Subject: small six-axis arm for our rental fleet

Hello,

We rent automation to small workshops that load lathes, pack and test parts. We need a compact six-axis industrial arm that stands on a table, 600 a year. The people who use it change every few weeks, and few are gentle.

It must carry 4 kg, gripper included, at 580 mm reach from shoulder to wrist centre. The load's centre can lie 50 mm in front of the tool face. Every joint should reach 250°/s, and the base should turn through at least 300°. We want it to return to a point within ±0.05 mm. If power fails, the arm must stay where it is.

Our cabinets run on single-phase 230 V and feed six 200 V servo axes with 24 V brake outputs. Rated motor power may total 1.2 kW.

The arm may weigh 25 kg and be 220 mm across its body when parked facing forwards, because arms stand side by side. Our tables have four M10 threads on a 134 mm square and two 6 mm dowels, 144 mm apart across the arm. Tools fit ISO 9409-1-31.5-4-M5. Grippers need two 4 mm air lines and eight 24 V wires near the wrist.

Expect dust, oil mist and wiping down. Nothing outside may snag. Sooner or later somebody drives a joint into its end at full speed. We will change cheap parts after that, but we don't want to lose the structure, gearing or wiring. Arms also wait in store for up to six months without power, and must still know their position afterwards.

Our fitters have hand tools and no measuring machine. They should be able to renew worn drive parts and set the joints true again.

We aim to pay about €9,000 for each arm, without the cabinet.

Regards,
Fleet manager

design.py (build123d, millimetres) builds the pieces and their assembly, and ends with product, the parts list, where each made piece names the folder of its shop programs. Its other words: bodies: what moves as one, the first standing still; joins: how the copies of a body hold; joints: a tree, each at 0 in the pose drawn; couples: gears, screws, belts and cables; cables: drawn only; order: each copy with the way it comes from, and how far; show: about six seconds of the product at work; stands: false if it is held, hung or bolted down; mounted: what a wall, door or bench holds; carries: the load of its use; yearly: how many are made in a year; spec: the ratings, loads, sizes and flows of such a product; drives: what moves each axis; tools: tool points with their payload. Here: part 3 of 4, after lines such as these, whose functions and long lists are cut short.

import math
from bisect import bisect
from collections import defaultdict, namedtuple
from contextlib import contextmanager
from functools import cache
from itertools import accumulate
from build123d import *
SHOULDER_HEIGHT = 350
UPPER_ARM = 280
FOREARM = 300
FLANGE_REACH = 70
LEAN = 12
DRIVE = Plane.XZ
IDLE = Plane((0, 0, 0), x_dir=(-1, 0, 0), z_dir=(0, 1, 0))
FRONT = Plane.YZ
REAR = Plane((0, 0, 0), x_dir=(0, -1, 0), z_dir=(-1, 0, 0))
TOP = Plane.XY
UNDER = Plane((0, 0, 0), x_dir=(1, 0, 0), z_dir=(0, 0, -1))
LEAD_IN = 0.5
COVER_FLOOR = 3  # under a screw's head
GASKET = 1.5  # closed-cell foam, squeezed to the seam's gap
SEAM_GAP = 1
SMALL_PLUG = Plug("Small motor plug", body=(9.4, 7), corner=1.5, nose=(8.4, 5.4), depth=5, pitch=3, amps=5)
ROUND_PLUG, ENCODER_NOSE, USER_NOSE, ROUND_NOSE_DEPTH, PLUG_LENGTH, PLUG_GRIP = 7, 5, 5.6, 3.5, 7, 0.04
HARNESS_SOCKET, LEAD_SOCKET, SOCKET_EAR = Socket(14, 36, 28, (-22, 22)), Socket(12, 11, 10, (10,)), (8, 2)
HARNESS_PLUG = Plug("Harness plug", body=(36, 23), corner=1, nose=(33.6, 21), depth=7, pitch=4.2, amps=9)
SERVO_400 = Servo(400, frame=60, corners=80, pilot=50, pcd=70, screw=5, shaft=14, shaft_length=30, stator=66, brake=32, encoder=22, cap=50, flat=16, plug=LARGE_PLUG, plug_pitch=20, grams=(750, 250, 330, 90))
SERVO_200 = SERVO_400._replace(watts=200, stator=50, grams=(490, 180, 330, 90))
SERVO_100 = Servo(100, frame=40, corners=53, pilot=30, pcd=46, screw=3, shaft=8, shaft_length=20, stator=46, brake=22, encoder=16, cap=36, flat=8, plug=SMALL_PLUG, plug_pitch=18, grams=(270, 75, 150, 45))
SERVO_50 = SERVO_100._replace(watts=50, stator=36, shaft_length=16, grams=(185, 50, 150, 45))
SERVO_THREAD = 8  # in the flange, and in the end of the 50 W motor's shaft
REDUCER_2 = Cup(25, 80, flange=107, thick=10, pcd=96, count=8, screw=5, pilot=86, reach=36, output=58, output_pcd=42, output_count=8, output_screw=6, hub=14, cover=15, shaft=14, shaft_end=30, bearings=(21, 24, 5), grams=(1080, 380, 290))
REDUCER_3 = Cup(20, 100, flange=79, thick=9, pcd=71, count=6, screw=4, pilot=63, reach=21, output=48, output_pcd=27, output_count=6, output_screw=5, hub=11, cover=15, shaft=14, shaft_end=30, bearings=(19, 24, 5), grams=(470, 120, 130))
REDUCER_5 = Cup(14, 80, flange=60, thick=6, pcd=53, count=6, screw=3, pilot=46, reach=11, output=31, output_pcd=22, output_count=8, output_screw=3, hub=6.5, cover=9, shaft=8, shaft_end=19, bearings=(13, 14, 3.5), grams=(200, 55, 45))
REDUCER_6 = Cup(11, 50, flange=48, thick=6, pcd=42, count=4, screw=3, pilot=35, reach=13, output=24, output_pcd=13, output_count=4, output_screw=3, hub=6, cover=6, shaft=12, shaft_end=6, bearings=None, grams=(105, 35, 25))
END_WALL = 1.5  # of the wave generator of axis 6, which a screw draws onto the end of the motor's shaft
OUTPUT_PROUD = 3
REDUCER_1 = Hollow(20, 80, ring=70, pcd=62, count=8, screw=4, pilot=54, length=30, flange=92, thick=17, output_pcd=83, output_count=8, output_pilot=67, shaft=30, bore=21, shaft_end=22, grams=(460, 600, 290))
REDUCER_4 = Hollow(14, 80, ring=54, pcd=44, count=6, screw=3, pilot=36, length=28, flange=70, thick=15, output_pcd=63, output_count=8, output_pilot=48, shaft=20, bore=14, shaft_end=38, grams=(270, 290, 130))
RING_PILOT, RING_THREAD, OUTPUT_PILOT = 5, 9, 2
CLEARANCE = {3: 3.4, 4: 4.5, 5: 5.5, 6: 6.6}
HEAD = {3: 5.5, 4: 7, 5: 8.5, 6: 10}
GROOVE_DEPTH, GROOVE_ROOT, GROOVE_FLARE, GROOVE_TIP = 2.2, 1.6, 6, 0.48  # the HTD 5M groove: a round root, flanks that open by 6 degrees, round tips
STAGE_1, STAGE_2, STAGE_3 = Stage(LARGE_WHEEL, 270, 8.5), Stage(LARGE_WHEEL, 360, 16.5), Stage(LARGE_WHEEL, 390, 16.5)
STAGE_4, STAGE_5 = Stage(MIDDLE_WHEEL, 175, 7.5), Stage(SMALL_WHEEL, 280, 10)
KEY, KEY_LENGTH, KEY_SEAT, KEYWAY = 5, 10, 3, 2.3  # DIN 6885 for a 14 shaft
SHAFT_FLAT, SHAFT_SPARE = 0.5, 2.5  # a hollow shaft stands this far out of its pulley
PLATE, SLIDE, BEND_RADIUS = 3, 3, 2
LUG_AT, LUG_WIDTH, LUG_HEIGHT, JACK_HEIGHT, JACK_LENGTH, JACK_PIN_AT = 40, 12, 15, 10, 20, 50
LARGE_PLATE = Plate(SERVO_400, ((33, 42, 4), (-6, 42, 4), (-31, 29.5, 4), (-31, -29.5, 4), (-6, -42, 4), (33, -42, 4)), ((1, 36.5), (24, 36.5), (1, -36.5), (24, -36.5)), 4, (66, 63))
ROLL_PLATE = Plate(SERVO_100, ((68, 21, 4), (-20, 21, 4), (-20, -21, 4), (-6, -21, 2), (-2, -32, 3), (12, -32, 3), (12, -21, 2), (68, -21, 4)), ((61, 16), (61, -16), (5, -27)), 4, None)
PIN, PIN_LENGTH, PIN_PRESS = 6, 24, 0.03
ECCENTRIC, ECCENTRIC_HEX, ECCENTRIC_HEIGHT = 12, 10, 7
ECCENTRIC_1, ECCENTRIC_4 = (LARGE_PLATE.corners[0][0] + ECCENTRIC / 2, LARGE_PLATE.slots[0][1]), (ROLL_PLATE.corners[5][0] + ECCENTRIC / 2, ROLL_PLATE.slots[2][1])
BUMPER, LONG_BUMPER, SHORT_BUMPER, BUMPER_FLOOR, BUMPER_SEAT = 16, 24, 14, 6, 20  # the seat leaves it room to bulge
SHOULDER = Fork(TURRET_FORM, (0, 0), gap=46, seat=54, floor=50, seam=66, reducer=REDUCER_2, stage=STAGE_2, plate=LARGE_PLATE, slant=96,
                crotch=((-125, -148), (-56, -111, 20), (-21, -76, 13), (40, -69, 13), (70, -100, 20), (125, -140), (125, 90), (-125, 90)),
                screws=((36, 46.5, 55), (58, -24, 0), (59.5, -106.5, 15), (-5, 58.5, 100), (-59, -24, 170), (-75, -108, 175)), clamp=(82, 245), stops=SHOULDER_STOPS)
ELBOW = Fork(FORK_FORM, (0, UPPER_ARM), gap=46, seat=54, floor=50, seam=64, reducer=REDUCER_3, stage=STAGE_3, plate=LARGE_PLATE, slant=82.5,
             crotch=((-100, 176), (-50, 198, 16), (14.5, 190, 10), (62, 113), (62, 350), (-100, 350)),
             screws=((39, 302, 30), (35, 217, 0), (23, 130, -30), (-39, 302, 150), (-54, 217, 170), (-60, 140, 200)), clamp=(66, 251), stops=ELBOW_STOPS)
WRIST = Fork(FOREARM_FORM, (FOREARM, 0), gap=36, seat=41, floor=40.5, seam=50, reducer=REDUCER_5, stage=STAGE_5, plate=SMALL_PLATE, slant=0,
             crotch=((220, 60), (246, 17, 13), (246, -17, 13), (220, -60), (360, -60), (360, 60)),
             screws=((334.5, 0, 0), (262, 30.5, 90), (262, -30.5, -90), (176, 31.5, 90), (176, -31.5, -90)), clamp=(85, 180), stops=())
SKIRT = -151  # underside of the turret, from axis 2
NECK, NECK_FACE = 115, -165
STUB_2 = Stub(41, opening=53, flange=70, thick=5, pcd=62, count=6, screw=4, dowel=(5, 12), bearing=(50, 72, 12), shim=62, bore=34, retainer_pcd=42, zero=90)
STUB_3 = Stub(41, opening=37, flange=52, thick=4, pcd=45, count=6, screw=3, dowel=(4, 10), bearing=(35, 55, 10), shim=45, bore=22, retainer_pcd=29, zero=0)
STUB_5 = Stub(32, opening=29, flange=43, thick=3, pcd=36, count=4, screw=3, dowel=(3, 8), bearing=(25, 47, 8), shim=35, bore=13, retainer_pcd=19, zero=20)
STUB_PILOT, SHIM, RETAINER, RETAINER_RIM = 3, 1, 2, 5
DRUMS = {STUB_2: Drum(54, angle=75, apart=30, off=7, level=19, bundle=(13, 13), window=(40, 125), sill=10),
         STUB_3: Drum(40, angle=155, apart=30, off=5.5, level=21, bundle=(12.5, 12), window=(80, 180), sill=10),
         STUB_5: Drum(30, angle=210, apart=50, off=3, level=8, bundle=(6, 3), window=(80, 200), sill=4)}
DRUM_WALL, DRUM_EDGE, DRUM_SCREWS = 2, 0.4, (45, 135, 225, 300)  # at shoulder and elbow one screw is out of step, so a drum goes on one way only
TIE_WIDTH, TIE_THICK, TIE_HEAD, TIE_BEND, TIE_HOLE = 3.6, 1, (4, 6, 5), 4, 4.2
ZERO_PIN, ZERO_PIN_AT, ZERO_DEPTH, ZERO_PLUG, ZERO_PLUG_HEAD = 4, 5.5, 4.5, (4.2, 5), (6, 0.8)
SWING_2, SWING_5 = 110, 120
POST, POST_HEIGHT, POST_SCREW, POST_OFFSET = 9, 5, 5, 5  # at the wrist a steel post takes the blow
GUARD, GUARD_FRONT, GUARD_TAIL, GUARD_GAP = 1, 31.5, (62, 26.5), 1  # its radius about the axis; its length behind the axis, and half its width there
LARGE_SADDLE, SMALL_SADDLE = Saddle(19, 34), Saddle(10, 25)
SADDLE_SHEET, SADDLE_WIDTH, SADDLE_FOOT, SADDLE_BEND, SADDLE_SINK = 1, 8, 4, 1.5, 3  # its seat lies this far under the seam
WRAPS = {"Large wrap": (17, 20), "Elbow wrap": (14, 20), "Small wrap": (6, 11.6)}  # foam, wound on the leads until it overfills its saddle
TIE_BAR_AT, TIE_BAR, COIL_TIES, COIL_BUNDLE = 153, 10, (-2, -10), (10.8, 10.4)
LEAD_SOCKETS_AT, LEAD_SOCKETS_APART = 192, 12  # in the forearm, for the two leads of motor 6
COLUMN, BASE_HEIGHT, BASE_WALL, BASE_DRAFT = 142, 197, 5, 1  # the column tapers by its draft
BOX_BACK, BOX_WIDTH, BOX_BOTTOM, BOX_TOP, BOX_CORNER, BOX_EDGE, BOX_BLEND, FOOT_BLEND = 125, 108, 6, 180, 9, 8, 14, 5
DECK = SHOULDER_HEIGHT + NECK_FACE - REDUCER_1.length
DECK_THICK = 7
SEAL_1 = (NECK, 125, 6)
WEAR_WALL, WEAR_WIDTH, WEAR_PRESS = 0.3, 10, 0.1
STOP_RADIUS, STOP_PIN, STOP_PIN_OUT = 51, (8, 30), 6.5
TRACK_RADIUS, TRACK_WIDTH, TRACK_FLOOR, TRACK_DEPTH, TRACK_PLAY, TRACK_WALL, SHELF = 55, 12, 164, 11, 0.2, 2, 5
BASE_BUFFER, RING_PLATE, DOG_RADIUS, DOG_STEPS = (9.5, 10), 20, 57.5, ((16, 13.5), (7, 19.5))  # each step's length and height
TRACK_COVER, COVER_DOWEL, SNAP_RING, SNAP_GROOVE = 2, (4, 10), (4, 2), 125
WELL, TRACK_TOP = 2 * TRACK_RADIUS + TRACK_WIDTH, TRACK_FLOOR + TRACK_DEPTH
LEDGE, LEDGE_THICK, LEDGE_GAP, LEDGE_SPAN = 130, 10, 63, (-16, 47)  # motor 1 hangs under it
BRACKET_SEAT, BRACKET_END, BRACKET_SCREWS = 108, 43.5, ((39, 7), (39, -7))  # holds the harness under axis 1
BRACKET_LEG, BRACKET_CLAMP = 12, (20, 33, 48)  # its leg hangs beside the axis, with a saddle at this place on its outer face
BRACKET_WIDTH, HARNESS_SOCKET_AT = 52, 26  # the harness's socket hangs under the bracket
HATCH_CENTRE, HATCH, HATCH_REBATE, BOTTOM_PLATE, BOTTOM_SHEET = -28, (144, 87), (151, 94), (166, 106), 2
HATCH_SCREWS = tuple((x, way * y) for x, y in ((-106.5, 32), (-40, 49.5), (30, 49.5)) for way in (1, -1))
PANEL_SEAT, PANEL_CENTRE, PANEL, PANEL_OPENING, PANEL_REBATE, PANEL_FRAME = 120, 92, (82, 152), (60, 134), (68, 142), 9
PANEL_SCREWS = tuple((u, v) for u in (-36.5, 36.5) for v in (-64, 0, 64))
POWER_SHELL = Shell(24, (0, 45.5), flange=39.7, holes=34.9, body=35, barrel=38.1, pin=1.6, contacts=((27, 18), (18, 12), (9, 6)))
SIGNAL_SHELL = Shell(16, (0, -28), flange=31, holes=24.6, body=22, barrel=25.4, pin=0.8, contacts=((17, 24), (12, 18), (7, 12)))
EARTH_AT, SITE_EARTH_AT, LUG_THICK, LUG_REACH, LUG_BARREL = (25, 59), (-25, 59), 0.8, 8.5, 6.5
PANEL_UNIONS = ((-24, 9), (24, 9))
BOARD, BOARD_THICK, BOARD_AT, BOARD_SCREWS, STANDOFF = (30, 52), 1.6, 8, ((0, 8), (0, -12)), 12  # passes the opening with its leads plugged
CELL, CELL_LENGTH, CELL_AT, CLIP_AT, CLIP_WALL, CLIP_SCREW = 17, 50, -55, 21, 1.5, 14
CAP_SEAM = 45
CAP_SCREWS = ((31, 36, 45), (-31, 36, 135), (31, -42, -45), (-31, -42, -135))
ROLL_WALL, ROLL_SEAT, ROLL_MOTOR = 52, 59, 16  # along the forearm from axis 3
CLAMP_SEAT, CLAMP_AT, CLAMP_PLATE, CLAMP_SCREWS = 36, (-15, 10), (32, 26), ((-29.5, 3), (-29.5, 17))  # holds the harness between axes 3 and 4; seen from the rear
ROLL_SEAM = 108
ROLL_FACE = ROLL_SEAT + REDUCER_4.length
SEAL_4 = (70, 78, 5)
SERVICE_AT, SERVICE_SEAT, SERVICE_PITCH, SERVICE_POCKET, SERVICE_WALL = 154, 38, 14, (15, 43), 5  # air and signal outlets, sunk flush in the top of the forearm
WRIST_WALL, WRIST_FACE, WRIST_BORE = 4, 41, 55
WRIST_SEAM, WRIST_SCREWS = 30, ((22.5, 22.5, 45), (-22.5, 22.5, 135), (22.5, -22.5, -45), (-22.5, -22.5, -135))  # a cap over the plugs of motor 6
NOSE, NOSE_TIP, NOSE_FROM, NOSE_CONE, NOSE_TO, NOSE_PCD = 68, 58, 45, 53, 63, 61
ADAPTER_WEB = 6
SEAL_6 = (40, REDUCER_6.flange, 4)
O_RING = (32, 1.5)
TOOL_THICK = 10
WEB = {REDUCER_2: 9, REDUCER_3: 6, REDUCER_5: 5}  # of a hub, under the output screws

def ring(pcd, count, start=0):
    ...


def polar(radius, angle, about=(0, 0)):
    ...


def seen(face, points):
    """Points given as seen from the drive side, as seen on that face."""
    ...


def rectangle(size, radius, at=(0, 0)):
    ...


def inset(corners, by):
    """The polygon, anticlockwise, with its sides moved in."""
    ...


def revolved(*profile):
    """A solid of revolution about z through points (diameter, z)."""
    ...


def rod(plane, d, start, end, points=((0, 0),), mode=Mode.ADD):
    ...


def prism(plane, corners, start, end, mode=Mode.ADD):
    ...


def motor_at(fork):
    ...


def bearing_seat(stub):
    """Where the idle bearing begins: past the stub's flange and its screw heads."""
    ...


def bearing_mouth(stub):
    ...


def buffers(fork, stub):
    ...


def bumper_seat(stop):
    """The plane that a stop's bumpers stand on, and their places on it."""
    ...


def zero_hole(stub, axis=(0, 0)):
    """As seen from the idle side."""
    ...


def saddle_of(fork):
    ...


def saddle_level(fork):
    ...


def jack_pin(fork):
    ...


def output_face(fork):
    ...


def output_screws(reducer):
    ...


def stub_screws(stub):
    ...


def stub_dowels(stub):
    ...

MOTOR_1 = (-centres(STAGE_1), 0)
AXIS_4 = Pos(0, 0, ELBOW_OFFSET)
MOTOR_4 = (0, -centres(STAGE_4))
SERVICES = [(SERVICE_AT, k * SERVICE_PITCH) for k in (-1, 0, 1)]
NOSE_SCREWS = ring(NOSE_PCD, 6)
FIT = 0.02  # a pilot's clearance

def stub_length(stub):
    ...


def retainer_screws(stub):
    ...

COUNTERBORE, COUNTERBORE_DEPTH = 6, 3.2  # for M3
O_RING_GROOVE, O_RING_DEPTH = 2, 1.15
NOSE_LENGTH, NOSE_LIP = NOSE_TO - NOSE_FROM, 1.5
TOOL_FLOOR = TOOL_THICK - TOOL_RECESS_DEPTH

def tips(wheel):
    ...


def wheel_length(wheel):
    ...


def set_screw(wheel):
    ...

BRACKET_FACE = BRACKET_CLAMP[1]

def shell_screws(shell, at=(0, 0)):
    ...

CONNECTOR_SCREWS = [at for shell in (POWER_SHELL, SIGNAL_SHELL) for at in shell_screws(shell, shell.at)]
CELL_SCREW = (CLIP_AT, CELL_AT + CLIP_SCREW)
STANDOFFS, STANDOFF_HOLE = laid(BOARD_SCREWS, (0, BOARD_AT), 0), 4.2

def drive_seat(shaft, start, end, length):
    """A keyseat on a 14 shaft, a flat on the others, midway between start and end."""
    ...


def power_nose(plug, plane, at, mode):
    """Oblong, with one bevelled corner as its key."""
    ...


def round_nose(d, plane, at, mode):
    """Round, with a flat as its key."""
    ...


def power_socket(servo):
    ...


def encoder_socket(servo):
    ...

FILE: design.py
def make_power_plug(plug):
    with BuildPart() as part:
        prism(TOP, rectangle(plug.body, plug.corner), 0, PLUG_LENGTH)
        power_nose(plug, TOP, (0, 0), Mode.ADD)
    return part.part


def make_round_plug(nose):
    with BuildPart() as part:
        add(revolved((0, 0), (ROUND_PLUG, 0), (ROUND_PLUG, PLUG_LENGTH - 2), (ROUND_PLUG - 2, PLUG_LENGTH), (0, PLUG_LENGTH)))
        round_nose(nose, TOP, (0, 0), Mode.ADD)
    return part.part


def socket_mouth(socket, plug=None):
    """Where a plug meets an in-line socket; a large plug lies at the socket's top, clear of the screws beside its foot."""
    return Plane((socket.length / 2, 0, socket.height - plug.body[1] / 2 if plug is HARNESS_PLUG else socket.height / 2), x_dir=(0, 1, 0), z_dir=(1, 0, 0))


def make_socket(socket, plug=None, side=1):
    """For a power plug or, without one, for an encoder plug."""
    ears = [(0, side * y) for y in socket.ears]
    with BuildPart() as part:
        prism(TOP, rectangle((socket.length, socket.width), 1), 0, socket.height)
        for _, y in ears:
            prism(TOP, rectangle((SOCKET_EAR[0], abs(y) + SOCKET_EAR[0]), 3, (0, y / 2)), 0, SOCKET_EAR[1])
        rod(TOP, CLEARANCE[3], 0, SOCKET_EAR[1], ears, Mode.SUBTRACT)
        if plug:
            power_nose(plug, socket_mouth(socket, plug), (0, 0), Mode.SUBTRACT)
        else:
            round_nose(ENCODER_NOSE, socket_mouth(socket), (0, 0), Mode.SUBTRACT)
    return part.part


def spline_size(reducer):
    return round(2.54 * reducer.size)


def make_circular_spline(r):
    """Housing, toothed ring and outer race of a cup reducer."""
    front, race, room = OUTPUT_PROUD - r.reach, r.hub - r.reach, spline_size(r) + 0.4
    middle = (front + race) / 2
    cover = [(0.45 * r.flange + 6, r.thick), (0.45 * r.flange, r.cover)] if r.cover > r.thick else []
    with BuildPart() as part:
        add(revolved((r.output + 0.1, front), (r.pilot - 1, front), (r.pilot - FIT, front + LEAD_IN), (r.pilot - FIT, 0), (r.flange - FIT, 0), (r.flange - FIT, r.thick), *cover,
                     (r.shaft + 0.1, r.cover), (r.shaft + 0.1, r.thick - 1.5), (room, r.thick - 1.5), (room, race - 0.2), (r.output + 0.1, race - 0.2),
                     (r.output + 0.1, middle + 1.1), (r.output + 2.3, middle), (r.output + 0.1, middle - 1.1)))
        rod(TOP, CLEARANCE[r.screw], 0, r.thick, ring(r.pcd, r.count, 0 if r is REDUCER_6 else 180 / r.count), Mode.SUBTRACT)
        if r.bearings:
            rod(TOP, r.bearings[1] + 0.1, r.thick - 1.5, r.thick - 1.4 + r.bearings[2], mode=Mode.SUBTRACT)
    return part.part


def make_flexspline(r):
    """Output hub, inner race and cup."""
    race, cup, d = r.hub - r.reach, spline_size(r), r.output - FIT
    middle = (OUTPUT_PROUD - r.reach + race) / 2
    with BuildPart() as part:
        add(revolved((0, -r.reach), (d - 1, -r.reach), (d, LEAD_IN - r.reach), (d, middle - 1), (d + 2, middle), (d, middle + 1), (d, race), (cup, race), (cup, r.thick - 1.7),
                     (cup - 1.2, r.thick - 1.7), (cup - 1.2, race + 0.4), (0, race + 0.4)))
        rod(TOP, r.output_screw, -r.reach, race - 0.5, output_screws(r), Mode.SUBTRACT)
        if r.bearings:
            rod(TOP, r.bearings[0] + 0.1, race - r.bearings[2] - 0.2, race + 0.4, mode=Mode.SUBTRACT)
        else:  # the way to the wave generator's screw, which the tool flange closes
            rod(TOP, HEAD[3] + 1, -r.reach, race + 0.4, mode=Mode.SUBTRACT)
    return part.part


SHAFT_TIP_6 = ADAPTER_WEB + REDUCER_6.thick - SERVO_50.shaft_length


def make_wave_generator(r):
    stage, race = STAGE_2 if r.shaft == SERVO_400.shaft else STAGE_5, r.hub - r.reach
    with BuildPart() as part:
        rod(TOP, spline_size(r) - 1.4, r.thick - 1.7 - 0.45 * r.size, r.thick - 1.7)
        if r.bearings:
            inner, outer, width = r.bearings
            rod(TOP, r.shaft - FIT, race, r.shaft_end)
            rod(TOP, inner, race - width, race)
            rod(TOP, outer, r.thick - 1.5, r.thick - 1.5 + width)
            drive_seat(r.shaft, stage.lift, stage.lift + stage.wheel.face, stage.wheel.face)
        else:
            rod(TOP, r.shaft - FIT, SHAFT_TIP_6 - END_WALL, r.shaft_end)
            with BuildSketch(Plane.XY.offset(SHAFT_TIP_6)):
                Circle(SERVO_50.shaft / 2)
                with Locations((SHAFT_FLAT, 0)):
                    Rectangle(SERVO_50.shaft, SERVO_50.shaft, mode=Mode.INTERSECT)
            extrude(amount=r.shaft_end - SHAFT_TIP_6, mode=Mode.SUBTRACT)
            rod(TOP, CLEARANCE[3], SHAFT_TIP_6 - END_WALL, SHAFT_TIP_6, mode=Mode.SUBTRACT)
    return part.part


def make_hollow_circular_spline(r):
    top, race, room = r.length - 4, r.length - r.thick / 2 - 2, spline_size(r) + 0.4
    with BuildPart() as part:
        add(revolved((r.shaft + 0.1, -RING_PILOT), (r.pilot - 1, -RING_PILOT), (r.pilot - FIT, LEAD_IN - RING_PILOT), (r.pilot - FIT, 0), (r.ring, 0),
                     (r.ring, race - 2), (r.ring + 3, race), (r.ring, race + 2), (r.ring, top), (room, top), (room, 2), (r.shaft + 0.1, 2)))
        rod(TOP, r.screw, 0, RING_THREAD, ring(r.pcd, r.count, 180 / r.count), Mode.SUBTRACT)
    return part.part


def make_hollow_flexspline(r):
    lid, race, cup, d, pilot = r.length - 3.8, r.length - r.thick / 2 - 2, spline_size(r), r.ring + 0.2, r.output_pilot - FIT
    with BuildPart() as part:
        add(revolved((d, r.length - r.thick), (r.flange - 1.2, r.length - r.thick), (r.flange, r.length - r.thick + 2), (r.flange, r.length),
                     (pilot, r.length), (pilot, r.length + OUTPUT_PILOT - LEAD_IN), (pilot - 1, r.length + OUTPUT_PILOT),
                     (r.bore + 20, r.length + OUTPUT_PILOT), (r.bore + 20, r.length), (r.bore, r.length), (r.bore, r.length - 1), (r.shaft + 0.1, r.length - 1), (r.shaft + 0.1, lid),
                     (cup - 1.2, lid), (cup - 1.2, 2.5), (cup, 2.5), (cup, lid), (d, lid), (d, race + 2.1), (d + 3.1, race), (d, race - 2.1)))
        rod(TOP, CLEARANCE[r.screw], 0, r.length, ring(r.output_pcd, r.output_count, 22.5), Mode.SUBTRACT)
    return part.part


def make_hollow_wave_generator(r):
    with BuildPart() as part:
        rod(TOP, r.shaft - FIT, -r.shaft_end, r.length - 1.3)
        rod(TOP, spline_size(r) - 1.4, 2.3, 2.3 + 0.45 * r.size)
        rod(TOP, r.bore, -r.shaft_end, r.length, mode=Mode.SUBTRACT)
        drive_seat(r.shaft, -r.shaft_end, 14 - r.shaft_end, 14)
    return part.part


# ---------------------------------------------------------------- standard parts
def hexagon(across, start, end, mode=Mode.ADD, at=(0, 0)):
    prism(TOP, [polar(across / math.sqrt(3), 60 * k, at) for k in range(6)], start, end, mode)


KEY_SIZE = {3: 2.5, 4: 3, 5: 4, 6: 5}


@cache
def make_screw(m, length):
    with BuildPart() as part:
        add(revolved((0, -length), (0.77 * m, -length), (m, 0.12 * m - length), (m, 0), (HEAD[m], 0), (HEAD[m], 0.9 * m), (0.9 * HEAD[m], m), (0, m)))
        hexagon(KEY_SIZE[m], 0.45 * m, m, Mode.SUBTRACT)
    return part.part


def make_button_screw(m, length):
    head = [(1.9, 0), (1.9, 0.08), (1.73, 0.22), (1.4, 0.38), (0.87, 0.55), (0, 0.55)]  # in thread diameters
    with BuildPart() as part:
        add(revolved((0, -length), (0.77 * m, -length), (m, 0.12 * m - length), (m, 0), *[(m * d, m * z) for d, z in head]))
        hexagon({3: 2, 5: 3}[m], 0.22 * m, 0.55 * m, Mode.SUBTRACT)
    return part.part


def make_set_screw(m, length):
    with BuildPart() as part:
        add(revolved((0, -length), (0.77 * m, -length), (m, 0.12 * m - length), (m, 0), (0, 0)))
        hexagon(m / 2, -0.39 * length, 0, Mode.SUBTRACT)
    return part.part


def make_jack_bolt():
    with BuildPart() as part:
        add(revolved((0, -JACK_LENGTH), (3.1, -JACK_LENGTH), (4, 0.48 - JACK_LENGTH), (4, 0), (0, 0)))
        hexagon(7, 0, 2.8)
    return part.part


def make_lock_nut():
    with BuildPart() as part:
        hexagon(7, 0, 3.2)
        rod(TOP, 4, 0, 3.2, mode=Mode.SUBTRACT)
    return part.part


def make_dowel(d, length):
    return revolved((0, 0), (0.8 * d, 0), (d, 0.1 * d), (d, length - 0.1 * d), (0.8 * d, length), (0, length))


def make_eccentric():
    with BuildPart() as part:
        rod(TOP, ECCENTRIC, 0, PLATE, [(0, SLIDE / 2)])
        hexagon(ECCENTRIC_HEX, PLATE, ECCENTRIC_HEIGHT, at=(0, SLIDE / 2))
        rod(TOP, 4.2, 0, ECCENTRIC_HEIGHT, mode=Mode.SUBTRACT)
    return part.part


def make_key():
    with BuildPart() as part:
        prism(TOP, rectangle((KEY, KEY_LENGTH), KEY / 2 - 0.01), 0, KEY)
    return part.part


def washer(inside, outside, thick):
    return revolved((inside, 0), (outside, 0), (outside, thick), (inside, thick))


def make_inner_ring(stub):
    bore, outside, width = stub.bearing
    land = bore + 0.3 * (outside - bore)
    return revolved((bore, 0), (land, 0), (land, width / 2 - 1.6), (land - 2.4, width / 2), (land, width / 2 + 1.6), (land, width), (bore, width))


def make_outer_ring(stub):
    bore, outside, width = stub.bearing
    seal, lip = outside - 0.3 * (outside - bore), bore + 0.3 * (outside - bore) + 0.1
    return revolved((lip, 0.5), (seal, 0.5), (seal, 0), (outside, 0), (outside, width), (seal, width), (seal, width - 0.5), (lip, width - 0.5),
                    (lip, width / 2 + 1.6), (lip - 2.4, width / 2), (lip, width / 2 - 1.6))


def make_shim(stub):
    return washer(stub.bearing[0] + 0.1, stub.shim, SHIM)


def make_lip_seal(size):
    shaft, bore, width = size
    return revolved((bore, 0), (bore, width), (shaft + 1, width), (shaft, 0.4 * width), (shaft + 1, 0.15 * width), (shaft + 2.6, 0.15 * width), (shaft + 2.6, width - 1), (bore - 2, width - 1), (bore - 2, 0))


def make_wear_sleeve(size):
    bore = size[0] - 2 * WEAR_WALL - WEAR_PRESS
    return revolved((bore, 0), (bore + 0.2, 0), (size[0], 1), (size[0], WEAR_WIDTH), (bore, WEAR_WIDTH))


def make_snap_ring():
    with BuildPart() as part:
        add(washer(SNAP_GROOVE - 2 * SNAP_RING[0], SNAP_GROOVE, SNAP_RING[1]))
        with Locations((WELL / 2, 0, 0)):
            Box(20, 16, 10, mode=Mode.SUBTRACT)
    return part.part


def make_zero_plug():
    (d, length), (head, thick) = ZERO_PLUG, ZERO_PLUG_HEAD
    return revolved((0, -length), (d - 0.8, -length), (d, 1 - length), (d, 0), (head, 0), (head, thick), (0, thick))


def make_o_ring():
    with BuildPart() as part:
        Torus((O_RING[0] + O_RING[1]) / 2, O_RING[1] / 2)
    return part.part


CONNECTOR_BACK, CONNECTOR_THICK, UNION_THREAD = 9, 3, 6  # the flange with its gasket


def make_connector(shell):
    bore = shell.barrel - 3.4
    with BuildPart() as part:
        prism(TOP, rectangle((shell.flange, shell.flange), (shell.flange - shell.holes) / 2), 0, CONNECTOR_THICK)
        rod(TOP, 3, 0, CONNECTOR_THICK, shell_screws(shell), Mode.SUBTRACT)
        rod(TOP, shell.body, -CONNECTOR_BACK, 0)
        rod(TOP, shell.barrel, CONNECTOR_THICK, 11.5)
        rod(TOP, bore, 4, 11.5, mode=Mode.SUBTRACT)
        rod(TOP, 2.5, 4, 10.5, [(0, bore / 2)])
        rod(TOP, shell.pin, 4, 9, [(0, 0), *[at for circle in shell.contacts for at in ring(*circle)]])
    return part.part


def make_earth_lug():
    with BuildPart() as part:
        prism(TOP, rectangle((8, LUG_REACH + 6), 3, (0, 1 - LUG_REACH / 2)), 0, LUG_THICK)
        rod(TOP, 3.6, 0, LUG_BARREL, [(0, -LUG_REACH)])
        rod(TOP, 4.3, 0, LUG_THICK, mode=Mode.SUBTRACT)
    return part.part


def make_union():
    with BuildPart() as part:
        rod(TOP, 8, -UNION_THREAD, 0)
        hexagon(10, 0, 3)
        rod(TOP, 8.5, 3, 5)
        rod(TOP, 4.1, -UNION_THREAD, 5, mode=Mode.SUBTRACT)
    return part.part


def make_user_socket():
    with BuildPart() as part:
        rod(TOP, 8, -UNION_THREAD, 5)
        hexagon(10, 0, 2)
        rod(TOP, 0.9, 1, 5, ring(4.4, 7) + [(0, 0)], Mode.SUBTRACT)
        round_nose(USER_NOSE, UNDER.offset(UNION_THREAD), (0, 0), Mode.SUBTRACT)
    return part.part


def make_wrap(name):
    return washer(*WRAPS[name], SADDLE_WIDTH)


def make_tie(bundle, wall=DRUM_WALL):
    """Drawn tight round a bundle and the wall that it lies on, behind which its head lies; x points out of the wall's face."""
    inner, outer, half = -wall - 0.2, bundle[0], bundle[1] / 2
    bend = min(TIE_BEND, half - 0.1)
    eye = [(outer, half, bend), (inner, half, 0.2), (inner, -half, 0.2), (outer, -half, bend)]
    with BuildPart() as part:
        prism(DRIVE, inset(eye, -TIE_THICK), -TIE_WIDTH / 2, TIE_WIDTH / 2)
        prism(DRIVE, eye, -TIE_WIDTH / 2, TIE_WIDTH / 2, Mode.SUBTRACT)
        prism(TOP, rectangle(TIE_HEAD[:2], 0.8, (inner - (TIE_THICK + TIE_HEAD[0]) / 2, 0)), half - TIE_HEAD[2], half)
    return part.part


def make_cell():
    return revolved((0, 0), (CELL - 1, 0), (CELL, 0.5), (CELL, CELL_LENGTH - 0.5), (CELL - 1, CELL_LENGTH), (0, CELL_LENGTH))


def make_cell_clip():
    with BuildPart() as part:
        rod(FRONT, CELL + 2 * CLIP_WALL, -5, 5, [(0, CELL / 2 + CLIP_WALL)])
        prism(TOP, rectangle((10, CLIP_SCREW + 5), 1, (0, -(CLIP_SCREW + 5) / 2)), 0, 2 * CLIP_WALL)
        rod(FRONT, CELL, -5, 5, [(0, CELL / 2 + CLIP_WALL)], Mode.SUBTRACT)
        rod(TOP, CLEARANCE[3], 0, 2 * CLIP_WALL, [(0, -CLIP_SCREW)], Mode.SUBTRACT)
    return part.part


# ---------------------------------------------------------------- putting it together, from the base out
BASE_AT = Location()
TURRET_AT = Pos(0, 0, SHOULDER_HEIGHT)
ARM_AT = TURRET_AT * Rot(0, -LEAN, 0)
ELBOW_AT = ARM_AT * Pos(0, 0, UPPER_ARM)
FOREARM_AT = ELBOW_AT * AXIS_4
WRIST_AT = FOREARM_AT * Pos(FOREARM, 0, 0)
FLIP = Rot(180, 0, 0)

PLACES, BODIES, JOINS, STEPS = defaultdict(list), defaultdict(list), [], [[]]
JOINTS, COUPLES, DRIVES = [], [], []
# Screws and set screws go in with medium thread locker; those of the covers have a dry locking patch, which ABS bears.
LENGTHS = (5, 6, 8, 10, 12, 14, 16, 18, 20, 25)


def spot(frame, face, level, at=(0, 0), angle=0):
    return frame * face.offset(level).location * Pos(*at[:2]) * Rot(0, 0, angle)


def point(location):
    return [round(v, 3) for v in location.position]


def outward(location):
    return [round(v, 6) for v in location.z_axis.direction]


def fit(piece, body, *places):
    """Gives copies of a piece their places and their body, and returns their names."""
    names = [f"{piece}-{len(PLACES[piece]) + k + 1}" for k in range(len(places))]
    PLACES[piece] += places
    BODIES[body] += names
    return names


def put(copies, way=None, travel=150):
    STEPS[-1].append({"put": copies, "from": outward(way), "travel": travel} if way else {"put": copies})
    return copies[0]


@contextmanager
def on_the_bench(name, way=None, travel=0, path=None):
    STEPS.append([])
    yield
    steps = STEPS.pop()
    STEPS[-1].append({"group": name, "steps": steps})
    if path:
        STEPS[-1].append({"put": [f"@{name}"], "path": path})
    else:
        put([f"@{name}"], way, travel)


def screws(m, grip, thread, body, face, points, travel=150):
    """The longest cap screws that pass grip and stay inside thread; their heads bear on face."""
    length = max(length for length in LENGTHS if length <= grip + thread)
    put(fit(f"Screw M{m}x{length}", body, *[face * Pos(*p[:2]) for p in points]), face, travel)


def press_in(piece, body, host, places, way, travel=40):
    names = fit(piece, body, *places)
    put(names, way, travel)
    JOINS.extend([name, host, "press"] for name in names)


def plug_in(piece, body, host, mouth, *moves):
    """moves: its way out beyond the socket's mouth, in the mouth's axes."""
    path = [(mouth * Pos(*move)).position - mouth.position for move in ((0, 0, PLUG_LENGTH + 1), *moves)]
    STEPS[-1].append({"put": (plug := fit(piece, body, mouth)), "path": [[round(v, 3) for v in move] for move in path]})
    JOINS.append([*plug, host, "press"])


def tie_on(piece, body, host, places):
    STEPS[-1].append({"put": (ties := fit(piece, body, *places)), "in_place": "tied"})
    JOINS.extend([tie, host, "tie"] for tie in ties)


def dowels(size, body, face, points):
    """Pressed into the body's casting; face is at their inner ends."""
    press_in(f"Dowel {size[0]}x{size[1]}", body, f"{body.capitalize()}-1", [face * Pos(*p) for p in points], face, 60)


def fit_servo(axis, servo, body, flange, way=None):
    name = f"Servo {servo.watts} W"
    stator, rotor = fit(f"{name} stator", body, flange) + fit(f"{name} rotor", f"rotor {axis}", flange)
    put([stator, rotor, *fit(f"{name} brake", body, flange), *(encoder := fit(f"{name} encoder", body, flange))], way)
    plugs = fit(servo.plug.name, body, spot(flange, FRONT, servo.flat, power_socket(servo))) + fit("Encoder plug", body, spot(flange, FRONT, servo.flat, encoder_socket(servo)))
    put(plugs, flange * FRONT.location, 60)
    JOINS.extend([plug, encoder[0], "press"] for plug in plugs)  # they latch, and are plugged in once the harness is laid
    MOTORS[axis] = (stator, rotor, flange, body, servo)


def fit_pulley(piece, wheel, shaft, body, teeth, way, rim_beyond=False):
    """Key or flat, pulley and set screw; teeth is where the toothed face begins."""
    radial, keyed, m = spot(teeth, FRONT, 0, (0, wheel.face / 2)), shaft == SERVO_400.shaft, set_screw(wheel)
    if keyed:
        put(fit("Key", body, radial * Pos(0, 0, shaft / 2 - KEY_SEAT)), radial, 40)
    name = put(fit(piece, body, teeth * (Pos(0, 0, wheel_length(wheel)) * FLIP if rim_beyond else Pos(0, 0, -wheel.rim))), way, 60)
    tip = shaft / 2 + (KEY - KEY_SEAT if keyed else -SHAFT_FLAT)
    length = max(length for length in (3, 5, 6, 10) if length <= tips(wheel) / 2 - GROOVE_DEPTH - tip + 0.1)
    put(fit(f"Set screw M{m}x{length}", body, radial * Pos(0, 0, tip + length)), radial, 40)
    return name


MOTORS, PULLEYS, REDUCERS = {}, {}, {}


def fit_motor(axis, servo, plate_name, pulley_name, stage, body, flange, plug_turn, way, jack=False):
    """A servo on its plate, with its pulley, built on the bench and then put in."""
    with on_the_bench(f"motor {axis}", way, 200):
        put(fit(plate_name, body, flange))
        if jack:
            inward = spot(flange, REAR, 0, (0, JACK_HEIGHT))
            put(fit("Lock nut", body, inward * Pos(0, 0, PLATE - LUG_AT)), inward, 30)
            put(fit("Jack bolt", body, inward * Pos(0, 0, JACK_LENGTH + PIN / 2 - JACK_PIN_AT)), inward, 80)
        turned = flange * Rot(0, 0, plug_turn)
        fit_servo(axis, servo, body, turned, flange * FLIP)
        screws(servo.screw, PLATE, SERVO_THREAD - 1, body, flange * Pos(0, 0, PLATE), ring(servo.pcd, 4, 45), 60)
        PULLEYS[f"rotor {axis}"] = fit_pulley(pulley_name, stage.wheel, servo.shaft, f"rotor {axis}", turned * Pos(0, 0, stage.lift), flange)


def fit_belt(axis, body, flange, way=None):
    """With a way, the belt goes on the reducer's pulley first, and the motor's pulley is pushed into it."""
    belt = fit(f"Belt {axis}", body, flange * Pos(0, 0, STAGES[axis].lift))
    if way:
        put(belt, way, 200)
    else:
        STEPS[-1].append({"put": belt, "in_place": "wound"})  # an endless belt, slid on over a pulley's open end with the motor pushed in


def fit_eccentric(body, flange, at, slots, thread):
    """The eccentric and the screws of a motor plate that is screwed on from the motor's side."""
    face = flange * FLIP
    put(fit("Eccentric bush", body, face * Pos(at[0], -at[1], -PLATE)), face, 200)
    screws(4, ECCENTRIC_HEIGHT, thread, body, face * Pos(0, 0, ECCENTRIC_HEIGHT - PLATE), [(at[0], -at[1])], 200)
    screws(4, PLATE, thread, body, face, [(x, -y) for x, y in slots], 200)


STAGES = {1: STAGE_1, 2: STAGE_2, 3: STAGE_3, 4: STAGE_4, 5: STAGE_5}


def fit_reducer(axis, fixed, moving, at, output_at=None, way=None):
    fast = f"input {axis}" if axis in STAGES else f"rotor {axis}"
    names = fit(f"Circular spline {axis}", fixed, at) + fit(f"Flexspline {axis}", moving, output_at or at) + fit(f"Wave generator {axis}", fast, at)
    put(names, way, 60)
    REDUCERS[axis] = names

def fit_hollow_joint(axis, reducer, stage, tube, pulley_name, fixed, link, link_at, seat_at, thread):
    """The reducer, its guide tube and its pulley are bolted to the moving link on the bench."""
    moving, output = link.lower(), seat_at * Pos(0, 0, reducer.length)
    with on_the_bench(f"{moving} with reducer {axis}", seat_at, 150):
        fit_reducer(axis, fixed, moving, seat_at)
        put(fit(tube, moving, output), seat_at, 100)
        PULLEYS[f"input {axis}"] = fit_pulley(pulley_name, stage.wheel, reducer.shaft, f"input {axis}", seat_at * Pos(0, 0, SHAFT_SPARE - reducer.shaft_end), seat_at * FLIP, True)
        with on_the_bench(moving, seat_at, 60):
            casting, land = put(fit(link, moving, link_at)), SKIRT - NECK_FACE - 0.5 if axis == 1 else ROLL_SEAM + 1 - ROLL_FACE
            press_in(f"{tube.split()[0]} wear sleeve", moving, casting, [output * Pos(0, 0, land - WEAR_WIDTH)], seat_at * FLIP)
            if axis == 1:
                press_in("Stop pin", moving, casting, [output * Pos(STOP_RADIUS, 0, -STOP_PIN_OUT)], seat_at * FLIP)
        screws(reducer.screw, reducer.thick, thread, moving, output * FLIP * Pos(0, 0, reducer.thick), ring(reducer.output_pcd, reducer.output_count, 22.5), 100)
    wall = DECK_THICK if axis == 1 else ROLL_SEAT - ROLL_WALL
    screws(reducer.screw, wall, RING_THREAD - 1, fixed, seat_at * FLIP * Pos(0, 0, wall), ring(reducer.pcd, reducer.count, 180 / reducer.count), 200)


def fit_buffers(body, face, points):
    for piece in ("Stop buffer", "Stop post"):
        put(fit(piece, body, *[face * Pos(*p) for p in points]), face, 80)
    put(fit("Wrist loop guard", body, face * Pos(0, 0, POST_HEIGHT)), face, 80)
    put(fit(f"Button screw M{POST_SCREW}x12", body, *[face * Pos(*p, POST_HEIGHT + GUARD) for p in points]), face, 80)


def fit_bumpers(stop, body, frame):
    plane, points = bumper_seat(stop)
    face = frame * plane.location
    put(fit("Long bumper" if stop.length == LONG_BUMPER else "Short bumper", body, *[face * Pos(*p) for p in points]), face, 120)
    screws(3, BUMPER_FLOOR, 6, body, face * Pos(0, 0, BUMPER_FLOOR), points, 120)


def fit_socket(name, socket, plug, body, bed, side=1):
    """An in-line socket with its screws, and the plug in it; returns where the plug's leads and its own leave them."""
    host, mouth = put(fit(name, body, bed), bed, 60), bed * socket_mouth(socket, plug).location
    screws(3, SOCKET_EAR[1], 4, body, bed * Pos(0, 0, SOCKET_EAR[1]), [(0, side * y) for y in socket.ears], 60)
    plug_in(plug.name if plug else "Encoder plug", body, host, mouth, (0, 30, 0), (0, 0, -15), (0, 150, 0))
    return mouth * Pos(0, 0, PLUG_LENGTH), mouth * Pos(0, 0, -socket.length) * Rot(0, 180, 0)


def fit_saddle(name, size, wrap, body, bed, thread):
    """The harness runs along the bed's x, in a wrap of foam that the saddle squeezes."""
    wrap = put(fit(wrap, body, spot(bed, FRONT, -SADDLE_WIDTH / 2, (0, size.inside / 2))), bed, 60)
    JOINS.append([put(fit(f"{name} saddle", body, bed), bed, 60), wrap, "clamp"])
    screws(3, SADDLE_SHEET, thread, body, bed * Pos(0, 0, SADDLE_SHEET), ring(size.span, 2, 90), 60)


def fit_fork_joint(axis, joint, fork, stub, servo, fixed, fixed_at, link, link_at, way, plug_turn, wrap):
    """The link goes between the cheeks; reducer and stub come from the two sides."""
    reducer, moving, cheek = fork.reducer, link.lower(), fork.seat - fork.gap
    size = "Small" if fork is WRIST else "Large"
    drive, idle = fixed_at * DRIVE.offset(fork.seat).location, fixed_at * IDLE.location
    dowels((PIN, 20 if fork is WRIST else PIN_LENGTH), fixed, drive * Pos(0, 0, -cheek), [jack_pin(fork)])
    for stop in fork.stops:
        fit_bumpers(stop, fixed, fixed_at)
    if fork is WRIST:  # with axis 5 turned square the cap faces out of the fork, and comes off for the plugs of motor 6
        with on_the_bench(moving, way, 200):
            put(fit(link, moving, link_at))
            fit_cover("Wrist cap", "Wrist gasket", moving, link_at, REAR, WRIST_SEAM, WRIST_SCREWS)
    else:
        put(fit(link, moving, link_at), way, 200)
    seat_at = drive * Pos(*fork.axis) * Rot(0, 0, fork.slant)
    with on_the_bench(f"reducer {axis}", drive, 80):
        fit_reducer(axis, fixed, moving, seat_at, spot(link_at, DRIVE, fork.seat))
        PULLEYS[f"input {axis}"] = fit_pulley(f"{size} pulley", fork.stage.wheel, reducer.shaft, f"input {axis}", seat_at * Pos(0, 0, fork.stage.lift), drive, True)
    screws(reducer.screw, reducer.thick, cheek, fixed, seat_at * Pos(0, 0, reducer.thick), ring(reducer.pcd, reducer.count, 180 / reducer.count), 60)
    screws(reducer.output_screw, WEB[reducer], reducer.hub - 1.5, moving, spot(link_at, IDLE, WEB[reducer] - output_face(fork)), output_screws(reducer))
    hub = spot(link_at, IDLE, stub.seat)
    put(fit(f"{joint} stub", moving, hub), hub, 80)
    screws(stub.screw, stub.thick, 2 * stub.screw, moving, hub * Pos(0, 0, stub.thick), stub_screws(stub), 60)
    dowels(stub.dowel, moving, hub * Pos(0, 0, stub.thick - stub.dowel[1]), stub_dowels(stub))
    bearing, end = spot(link_at, IDLE, bearing_seat(stub)), hub * Pos(0, 0, stub_length(stub))
    put(fit(f"{joint} bearing inner ring", moving, bearing) + fit(f"{joint} bearing outer ring", fixed, bearing), hub, 60)
    put(fit(f"{joint} shim", moving, end * Pos(0, 0, -SHIM)), hub, 60)
    sleeve = put(fit(f"{joint} sleeve", moving, hub), hub, 80)
    press_in("Zero plug", fixed, f"{fixed.capitalize()}-1", [idle * Pos(*zero_hole(stub, fork.axis)[0], bearing_mouth(stub) - 1)], hub)
    if fork is WRIST:
        put(fit("Wrist stop finger", moving, end * Rot(0, 0, 180)), hub, 60)
        fit_buffers(fixed, idle * Pos(0, 0, bearing_mouth(stub)), seen(IDLE, buffers(fork, stub)))
        press_in("Wrist bush", moving, sleeve, [hub * Pos(0, 0, 2)], hub)
        end *= Pos(0, 0, RETAINER)
    keeper, drum = put(fit(f"{joint} retainer", moving, end), hub, 60), DRUMS[stub]
    put(fit("Button screw M3x8", moving, *[end * Pos(*p, RETAINER) for p in retainer_screws(stub)]), hub, 60)
    tie_on(f"{joint} tie", moving, keeper, [end * Rot(0, 0, drum.angle + turn) * Pos(drum.d / 2, 0, drum.level) for turn in (0, drum.apart)])
    flange = drive * Pos(*motor_at(fork)) * Rot(0, 0, fork.slant)
    fit_motor(axis, servo, f"{size} motor plate", f"{size} pulley", fork.stage, fixed, flange, plug_turn, drive, jack=True)
    screws(fork.plate.screw, PLATE, cheek, fixed, flange * Pos(0, 0, PLATE), fork.plate.slots, 60)
    fit_belt(axis, fixed, flange)
    clamp = spot(fixed_at, IDLE, saddle_level(fork), seen(IDLE, [polar(*fork.clamp, fork.axis)])[0], 180 - fork.clamp[1])
    fit_saddle(size, saddle_of(fork), wrap, fixed, clamp, 5)


def fit_cover(piece, gasket, body, frame, face, seam, points, cover_at=None):
    out = frame * face.offset(seam).location
    sheet = spot(frame, DRIVE, -seam - (SEAM_GAP + GASKET) / 2) if face == IDLE else out * Pos(0, 0, (SEAM_GAP - GASKET) / 2)
    put(fit(gasket, body, sheet), out, 80)
    put(fit(piece, body, cover_at or frame), out, 80)
    put(fit("Cover screw", body, *[out * Pos(*p, SEAM_GAP + COVER_FLOOR) for p in seen(face, points)]), out, 80)


# Axis 1. The harness comes wired and tested, and is threaded from the base with its plugs on; its saddles, ties and slit bushes are closed
# when the last joint is built. Here each goes in with its joint
put(fit("Base", "base", BASE_AT))
TRACK_AT, TRACK_COVER_AT = spot(BASE_AT, TOP, TRACK_FLOOR), spot(BASE_AT, TOP, TRACK_TOP)
put(fit("Stop ring", "base", TRACK_AT), BASE_AT, 80)
for at in (TRACK_AT, TRACK_AT * Pos(0, 0, BASE_BUFFER[1]) * FLIP):
    JOINS.append([put(fit("Base buffer", "base", at), BASE_AT, 80), "Base-1", "rests"])  # shut in, with room to bulge
dowels(COVER_DOWEL, "base", TRACK_COVER_AT * Pos(0, 0, TRACK_COVER - COVER_DOWEL[1]), [(TRACK_RADIUS - 2, 0)])
put(fit("Track cover", "base", TRACK_COVER_AT), BASE_AT, 80)
JOINS.append([put(fit("Snap ring", "base", TRACK_COVER_AT * Pos(0, 0, TRACK_COVER)), BASE_AT, 80), "Base-1", "snap"])
JOINS.append([put(fit("Base seal", "base", spot(BASE_AT, TOP, BASE_HEIGHT - SEAL_1[2])), BASE_AT, 40), "Base-1", "press"])
fit_hollow_joint(1, REDUCER_1, STAGE_1, "Base guide tube", "Large hollow pulley", "base", "Turret", TURRET_AT, spot(BASE_AT, TOP, DECK), 9)
FLANGE_1 = spot(BASE_AT, TOP, LEDGE - PLATE, MOTOR_1)
fit_belt(1, "base", FLANGE_1, FLIP)
fit_motor(1, SERVO_400, "Base motor plate", "Large pulley", STAGE_1, "base", FLANGE_1, 180, FLIP)
fit_eccentric("base", FLANGE_1, ECCENTRIC_1, LARGE_PLATE.slots, 9)
with on_the_bench("harness bracket", path=[[0, 0, -5], [0, -13, 0], [0, 0, -195]]):
    put(fit("Harness bracket", "base", BASE_AT))
    fit_saddle("Large", LARGE_SADDLE, "Large wrap", "base", spot(BASE_AT, IDLE, BRACKET_FACE, *seen(IDLE, [BRACKET_CLAMP[::2]])), PLATE + 1)
screws(4, PLATE, 9, "base", spot(BASE_AT, UNDER, PLATE - BRACKET_SEAT), BRACKET_SCREWS)
TO_PANEL, TO_ARM = fit_socket("Harness socket", HARNESS_SOCKET, HARNESS_PLUG, "base", spot(BASE_AT, UNDER, PLATE - BRACKET_SEAT, (HARNESS_SOCKET_AT, 0)))

# Axes 2 and 3
fit_fork_joint(2, "Shoulder", SHOULDER, STUB_2, SERVO_400, "turret", TURRET_AT, "Upper arm", ARM_AT, ARM_AT, 0, "Large wrap")
fit_fork_joint(3, "Elbow", ELBOW, STUB_3, SERVO_200, "upper arm", ARM_AT, "Elbow housing", ELBOW_AT, ARM_AT, -90, "Elbow wrap")

# Axis 4
ALONG = spot(FOREARM_AT, FRONT, 0)
JOINS.append([put(fit("Forearm seal", "elbow housing", ALONG * Pos(0, 0, ROLL_SEAM - SEAL_4[2])), ALONG, 40), "Elbow housing-1", "press"])
fit_hollow_joint(4, REDUCER_4, STAGE_4, "Forearm guide tube", "Middle hollow pulley", "elbow housing", "Forearm", FOREARM_AT, ALONG * Pos(0, 0, ROLL_SEAT), 6)
FLANGE_4 = spot(FOREARM_AT, FRONT, ROLL_MOTOR, MOTOR_4, 90)
fit_belt(4, "elbow housing", FLANGE_4, ALONG * FLIP)
fit_motor(4, SERVO_100, "Roll motor plate", "Middle pulley", STAGE_4, "elbow housing", FLANGE_4, 0, ALONG * FLIP)
fit_eccentric("elbow housing", FLANGE_4, ECCENTRIC_4, ROLL_PLATE.slots, 7)
CLAMP_PLACE = spot(ELBOW_AT, REAR, CLAMP_SEAT)
with on_the_bench("harness clamp", CLAMP_PLACE, 80):
    press_in("Elbow bush", "elbow housing", put(fit("Clamp plate", "elbow housing", CLAMP_PLACE)), [CLAMP_PLACE * Pos(*CLAMP_AT)], CLAMP_PLACE)
screws(3, PLATE, 5, "elbow housing", CLAMP_PLACE * Pos(0, 0, PLATE), CLAMP_SCREWS, 80)
tie_on("Forearm tie", "forearm", "Forearm-1", [FOREARM_AT * Pos(TIE_BAR_AT, -WRIST.gap, z) * Rot(0, 90, 0) * Rot(0, 0, 90) for z in COIL_TIES])
OUTLETS = [spot(FOREARM_AT, TOP, SERVICE_SEAT, at) for at in SERVICES]
put(fit("Air union", "forearm", OUTLETS[0], OUTLETS[2]) + fit("User socket", "forearm", OUTLETS[1]), FOREARM_AT, 40)
plug_in("User plug", "forearm", "User socket-1", spot(OUTLETS[1], UNDER, UNION_THREAD), (8, 0, 20), (0, -150, 0))

# Axes 5 and 6
fit_fork_joint(5, "Wrist", WRIST, STUB_5, SERVO_50, "forearm", FOREARM_AT, "Wrist body", WRIST_AT, ALONG, 180, "Small wrap")
LEADS_6 = {way: fit_socket(name, LEAD_SOCKET, plug, "forearm", spot(FOREARM_AT, IDLE, saddle_level(WRIST), (-LEAD_SOCKETS_AT, way * LEAD_SOCKETS_APART / 2)), way)
           for name, plug, way in (("Power lead socket", SMALL_PLUG, 1), ("Encoder lead socket", None, -1))}
ADAPTER_AT = spot(WRIST_AT, FRONT, WRIST_FACE)
TOOL_AT = spot(WRIST_AT, FRONT, FLANGE_REACH - TOOL_THICK)
with on_the_bench("axis 6 drive", ALONG, 120):
    put(fit("Motor adapter", "wrist body", ADAPTER_AT))
    fit_servo(6, SERVO_50, "wrist body", ADAPTER_AT * Pos(0, 0, -ADAPTER_WEB), ALONG * FLIP)
    screws(3, ADAPTER_WEB - COUNTERBORE_DEPTH, 7, "wrist body", ADAPTER_AT * Pos(0, 0, -COUNTERBORE_DEPTH), ring(SERVO_50.pcd, 4, 45), 60)
    put(fit("O-ring", "wrist body", ADAPTER_AT * Pos(0, 0, -O_RING_DEPTH / 2)), ALONG, 40)
    fit_reducer(6, "wrist body", "flange", spot(WRIST_AT, REAR, -WRIST_FACE - REDUCER_6.thick), way=ALONG)
    screws(3, REDUCER_6.thick, ADAPTER_WEB - 1, "wrist body", ADAPTER_AT * Pos(0, 0, REDUCER_6.thick), ring(REDUCER_6.pcd, REDUCER_6.count), 60)
    screws(3, END_WALL, SERVO_THREAD - 1, "rotor 6", ADAPTER_AT * Pos(0, 0, SERVO_50.shaft_length - ADAPTER_WEB + END_WALL), [(0, 0)], 40)
    put(fit("Tool flange", "flange", TOOL_AT), ALONG, 40)
    screws(3, TOOL_FLOOR - COUNTERBORE_DEPTH, 5, "flange", TOOL_AT * Pos(0, 0, TOOL_FLOOR - COUNTERBORE_DEPTH), output_screws(REDUCER_6), 40)
with on_the_bench("nose", ALONG, 60):
    put(fit("Wrist nose", "wrist body", spot(WRIST_AT, FRONT, NOSE_FROM)))
    JOINS.append([put(fit("Flange seal", "wrist body", spot(WRIST_AT, FRONT, NOSE_TO - NOSE_LIP - SEAL_6[2])), ALONG * FLIP, 40), "Wrist nose-1", "press"])
screws(3, NOSE_CONE + 3 - WRIST_FACE, 7, "wrist body", spot(WRIST_AT, FRONT, NOSE_CONE + 3), NOSE_SCREWS, 60)

# Connector plate with the encoder board and its cell; bottom plate
PANEL_AT = spot(BASE_AT, REAR, PANEL_SEAT, (0, PANEL_CENTRE))
OUTSIDE, INSIDE = PANEL_AT * Pos(0, 0, PLATE), PANEL_AT * Rot(0, 180, 0)
BOARD_PLACE = INSIDE * Pos(0, BOARD_AT, STANDOFF - PLATE)
LUG_PLACE = INSIDE * Pos(-EARTH_AT[0], EARTH_AT[1])
CELL_PLACE = INSIDE * Pos(-CELL_LENGTH / 2 - 3, CELL_AT, CELL / 2 + CLIP_WALL) * Rot(0, 90, 0)
put(fit("Connector gasket", "base", PANEL_AT * Pos(0, 0, -(SEAM_GAP + GASKET) / 2)), PANEL_AT, 40)
with on_the_bench("connector plate", PANEL_AT, 60):
    put(fit("Connector plate", "base", PANEL_AT))
    posts = fit("Standoff", "base", *[INSIDE * Pos(*at, -PLATE) for at in STANDOFFS])
    put(posts, PANEL_AT, 30)
    JOINS.extend([post, "Connector plate-1", "press"] for post in posts)  # self-clinching
    put(fit("Power connector", "base", OUTSIDE * Pos(*POWER_SHELL.at)) + fit("Signal connector", "base", OUTSIDE * Pos(*SIGNAL_SHELL.at)), PANEL_AT, 30)
    screws(3, PLATE, CONNECTOR_THICK, "base", INSIDE, CONNECTOR_SCREWS, 40)
    put(fit("Air union", "base", *[OUTSIDE * Pos(*at) for at in PANEL_UNIONS]), PANEL_AT, 30)
    screws(4, PLATE, 5, "base", OUTSIDE, [EARTH_AT, SITE_EARTH_AT], 40)
    put(fit("Earth lug", "base", LUG_PLACE), INSIDE, 30)
    put(fit("Lock nut", "base", LUG_PLACE * Pos(0, 0, LUG_THICK)), INSIDE, 30)
    put(fit("Encoder board", "base", BOARD_PLACE), INSIDE, 30)
    screws(3, BOARD_THICK, 5, "base", BOARD_PLACE * Pos(0, 0, BOARD_THICK), BOARD_SCREWS, 30)
    clip = put(fit("Cell clip", "base", INSIDE * Pos(-CLIP_AT, CELL_AT) * Rot(0, 0, 180)), INSIDE, 30)
    JOINS.append([clip, put(fit("Backup cell", "base", CELL_PLACE), CELL_PLACE, 60), "clamp"])
    screws(3, 2 * CLIP_WALL, PLATE, "base", INSIDE * Pos(0, 0, 2 * CLIP_WALL), [(-CELL_SCREW[0], CELL_SCREW[1])], 40)
screws(3, PLATE, 5, "base", OUTSIDE, PANEL_SCREWS, 40)
BOTTOM_AT = spot(BASE_AT, UNDER, -BOX_BOTTOM)
put(fit("Bottom gasket", "base", BOTTOM_AT * Pos(HATCH_CENTRE, 0, -(SEAM_GAP + GASKET) / 2)), BOTTOM_AT, 30)
put(fit("Bottom plate", "base", BOTTOM_AT), BOTTOM_AT, 30)
put(fit("Button screw M3x6", "base", *[BOTTOM_AT * Pos(*at, BOTTOM_SHEET) for at in HATCH_SCREWS]), BOTTOM_AT, 30)

# Covers
fit_cover("Shoulder belt cover", "Shoulder gasket", "turret", TURRET_AT, DRIVE, SHOULDER.seam, SHOULDER.screws)
fit_cover("Shoulder cable cover", "Shoulder gasket", "turret", TURRET_AT, IDLE, SHOULDER.seam, SHOULDER.screws)
fit_cover("Elbow belt cover", "Elbow gasket", "upper arm", ARM_AT, DRIVE, ELBOW.seam, ELBOW.screws)
fit_cover("Elbow cable cover", "Elbow gasket", "upper arm", ARM_AT, IDLE, ELBOW.seam, ELBOW.screws)
fit_cover("Elbow cap", "Cap gasket", "elbow housing", ELBOW_AT, REAR, CAP_SEAM, CAP_SCREWS)
fit_cover("Forearm cover", "Forearm gasket", "forearm", FOREARM_AT, DRIVE, WRIST.seam, WRIST.screws)
fit_cover("Forearm cover", "Forearm gasket", "forearm", FOREARM_AT, IDLE, WRIST.seam, WRIST.screws, FOREARM_AT * FLIP)

# ---------------------------------------------------------------- joints and drives
# Axis, its two links, its place, range from the pose as drawn, reducer, rated and start-stop torque in N m, degrees a second.
# Buffers stop axes 1, 2, 3 and 5 just beyond their ranges; axes 4 and 6 have the controller's limits only.
# The torques are the reducers' ratings. The motors give more, so the amplifiers limit them; the speeds take 5000 rpm at most.
AXES = (
    (1, "base", "turret", spot(BASE_AT, TOP, DECK), (-170, 170), REDUCER_1, 34, 74, 375),
    (2, "turret", "upper arm", spot(TURRET_AT, IDLE, 0), (LEAN - SWING_2, LEAN + SWING_2), REDUCER_2, 63, 137, 330),
    (3, "upper arm", "elbow housing", spot(ELBOW_AT, DRIVE, 0), (-55, 190), REDUCER_3, 28, 57, 300),
    (4, "elbow housing", "forearm", ALONG * Pos(0, 0, ROLL_FACE), (-190, 190), REDUCER_4, 7.8, 23, 375),
    (5, "forearm", "wrist body", spot(WRIST_AT, DRIVE, 0), (-SWING_5, SWING_5), REDUCER_5, 5.4, 16, 375),
    (6, "wrist body", "flange", TOOL_AT, (-360, 360), REDUCER_6, 3.5, 8.3, 600))
for axis, fixed, moving, at, span, reducer, rated, peak, speed in AXES:
    stator, rotor, flange = MOTORS[axis][:3]
    fast = f"input {axis}" if axis in STAGES else f"rotor {axis}"
    JOINTS.append({"name": f"axis {axis}", "type": "hinge", "on": fixed, "moves": moving, "at": point(at), "axis": outward(at), "range": list(span)})
    JOINTS.append({"name": fast, "type": "hinge", "on": fixed, "moves": fast, "at": point(PLACES[f"Wave generator {axis}"][0]), "axis": outward(at)})
    COUPLES.append({"follows": fast, "drive": f"axis {axis}", "ratio": -reducer.ratio, "between": [REDUCERS[axis][2], REDUCERS[axis][1]], "unit": True})
    DRIVES.append({"joint": f"axis {axis}", "by": [stator, rotor], "rated": rated, "peak": peak, "speed": speed, "brake": True})
    if axis in STAGES:
        JOINTS.append({"name": f"rotor {axis}", "type": "hinge", "on": fixed, "moves": f"rotor {axis}", "at": point(flange), "axis": outward(at)})
        COUPLES.append({"follows": f"rotor {axis}", "drive": fast, "between": [PULLEYS[f"rotor {axis}"], PULLEYS[fast]], "belt": f"Belt {axis}-1"})

# ---------------------------------------------------------------- harness
# The cabinet is left out. Its rails reach the arm at the two connectors on the base:
#   motor power   six servo amplifiers, 200 V three-phase; 2.8 A, and 8.5 A peak, on axes 1 and 2; 5.5 A peak on axis 3, 3.3 A on axes 4 to 6
#   brakes        24 V, 0.3 A each, from each amplifier's brake output; they close without it
#   encoders      5 V, 0.75 A in all, through the fuse on the encoder board
#   backup        3.6 V, 0.5 mA, from the cell through a resistor and a diode to each encoder's battery pin; it keeps the count of turns
#   earth         from the power connector to a stud on its plate and to each motor's frame, which is bolted to bare metal of its link;
#                 a second screw on the plate takes the site's earth
#   user lines    24 V, 1.5 A, eight wires to the socket on the forearm; two air tubes to the unions beside it
# "power n" takes three phases, earth and the brake pair from the power connector to motor n; "encoder n" takes supply, backup and a serial
# pair from the board to its encoder, in a screen that the board bonds to the frame; the encoders' 0 V is not earthed in the arm.
# The stop button and the guard circuit, in the cabinet, cut motor power and the brake rail.
# Power cores are fine-stranded, in thin ETFE for 600 V: 0.6 mm2 on axes 1 to 3, 0.35 mm2 on axes 4 to 6, where the brake pair has 0.14 mm2.
# The arm's harness unplugs at both ends: in the base at its 40-pole socket, the board and the air unions; in the forearm at motor 5, the outlets
# and the sockets of motor 6's own short leads. Belt 1 slips over its lower end, and belt 4 over its upper end, drawn back through the guide tube.
# Every lead is clamped on both sides of each joint that it crosses, so no length takes two axes and no plug takes any twist.
# Axes 2, 3 and 5 are crossed by service loops, which wind on and off their drums as a clock's spring does; in their stubs the leads lie still.
# Axes 1 and 4 twist the bundle, over the whole of a slack loop in the base and of a coil in the forearm's root, where it lies in a braided sleeve.
# The leads are loose, greased robot cores, made for bending and for a twist of 360 degrees a metre each way. Each is one round cable here
Corner = namedtuple("Corner", "body at radius lay", defaults=(0,))  # lay: how far the lanes wind round the bundle's middle on the way to it
LINKS = {"base": BASE_AT, "turret": TURRET_AT, "upper arm": ARM_AT, "elbow housing": ELBOW_AT, "forearm": FOREARM_AT, "wrist body": WRIST_AT}

def via(body, x, y, z, radius=0, lay=0):
    return Corner(body, (LINKS[body] * Pos(x, y, z)).position, radius, lay)


def laid_out(corners):
    """(body, point, direction) along straight runs and bends; a corner without a radius is rounded as wide as its legs allow."""
    legs = [b.at - a.at for a, b in zip(corners, corners[1:])]
    ways = [leg.normalized() for leg in legs]
    path = [(corners[0].body, corners[0].at, ways[0])]
    for (body, at, radius, _), before, after, *both in zip(corners[1:], ways, ways[1:], legs, legs[1:]):
        angle = math.radians(before.get_angle(after))
        if angle < 0.02:
            path.append((body, at, after))
            continue
        radius = radius or 0.48 * min(leg.length for leg in both) / math.tan(angle / 2)
        start, inward = at - before * radius * math.tan(angle / 2), (after - before * before.dot(after)).normalized()
        for part in (0, 0.5, 1) if angle > 0.9 else (0, 1):
            sin, cos = math.sin(angle * part), math.cos(angle * part)
            path.append((body, start + before * radius * sin + inward * radius * (1 - cos), before * cos + inward * sin))
    return [*path, (corners[-1].body, corners[-1].at, ways[-1])]


def over_cheek(body, fork, radius, y, bend=0):
    x, z = polar(radius, fork.clamp[1], fork.axis)
    return via(body, x, y, z, bend)


def in_saddle(fork):
    return saddle_level(fork) + saddle_of(fork).inside / 2


# A service loop's corners about its drum: radius, angle from the first tie, and height over the stub. The loose part runs from the saddle to the ties,
# and its leads are laid round each other, so that none stays on the inside; the tied part runs on through the window, in bends of one radius.
# At the wrist the two leads lie side by side instead.
Loop = namedtuple("Loop", "start lay loose bend tied")
SHOULDER_LOOP = Loop(start=66.5, lay=-530, loose=(
    (47, -470, 6.5), (41.5, -427, 4.5), (47, -383, 5), (50.5, -343, 7.5), (50, -304, 11), (48.5, -263, 14),
    (50.5, -222, 16.5), (59, -186, 19), (66.5, -155, 21.5), (64, -124, 21.5), (50.5, -91, 18.5), (37.5, -47, 18.5)),
    bend=20, tied=((35.5, 46, 19), (32, 96, 18.5), (12.5, 149, 7), (4.5, 225, -6.5)))
ELBOW_LOOP = Loop(start=50, lay=-327, loose=(
    (32, -557, 7.5), (27.5, -509, 7.5), (29, -457, 7.5), (32.5, -410, 7), (35.5, -367, 6.5), (37, -326, 7.5),
    (38, -285, 10.5), (37, -245, 16), (33, -203, 22), (32.5, -155, 23.5), (33, -107, 22), (30.5, -62, 21)),
    bend=16, tied=((30, 61, 21), (28, 112, 23.5), (12.5, 181, 14.5), (5, 324, 1)))
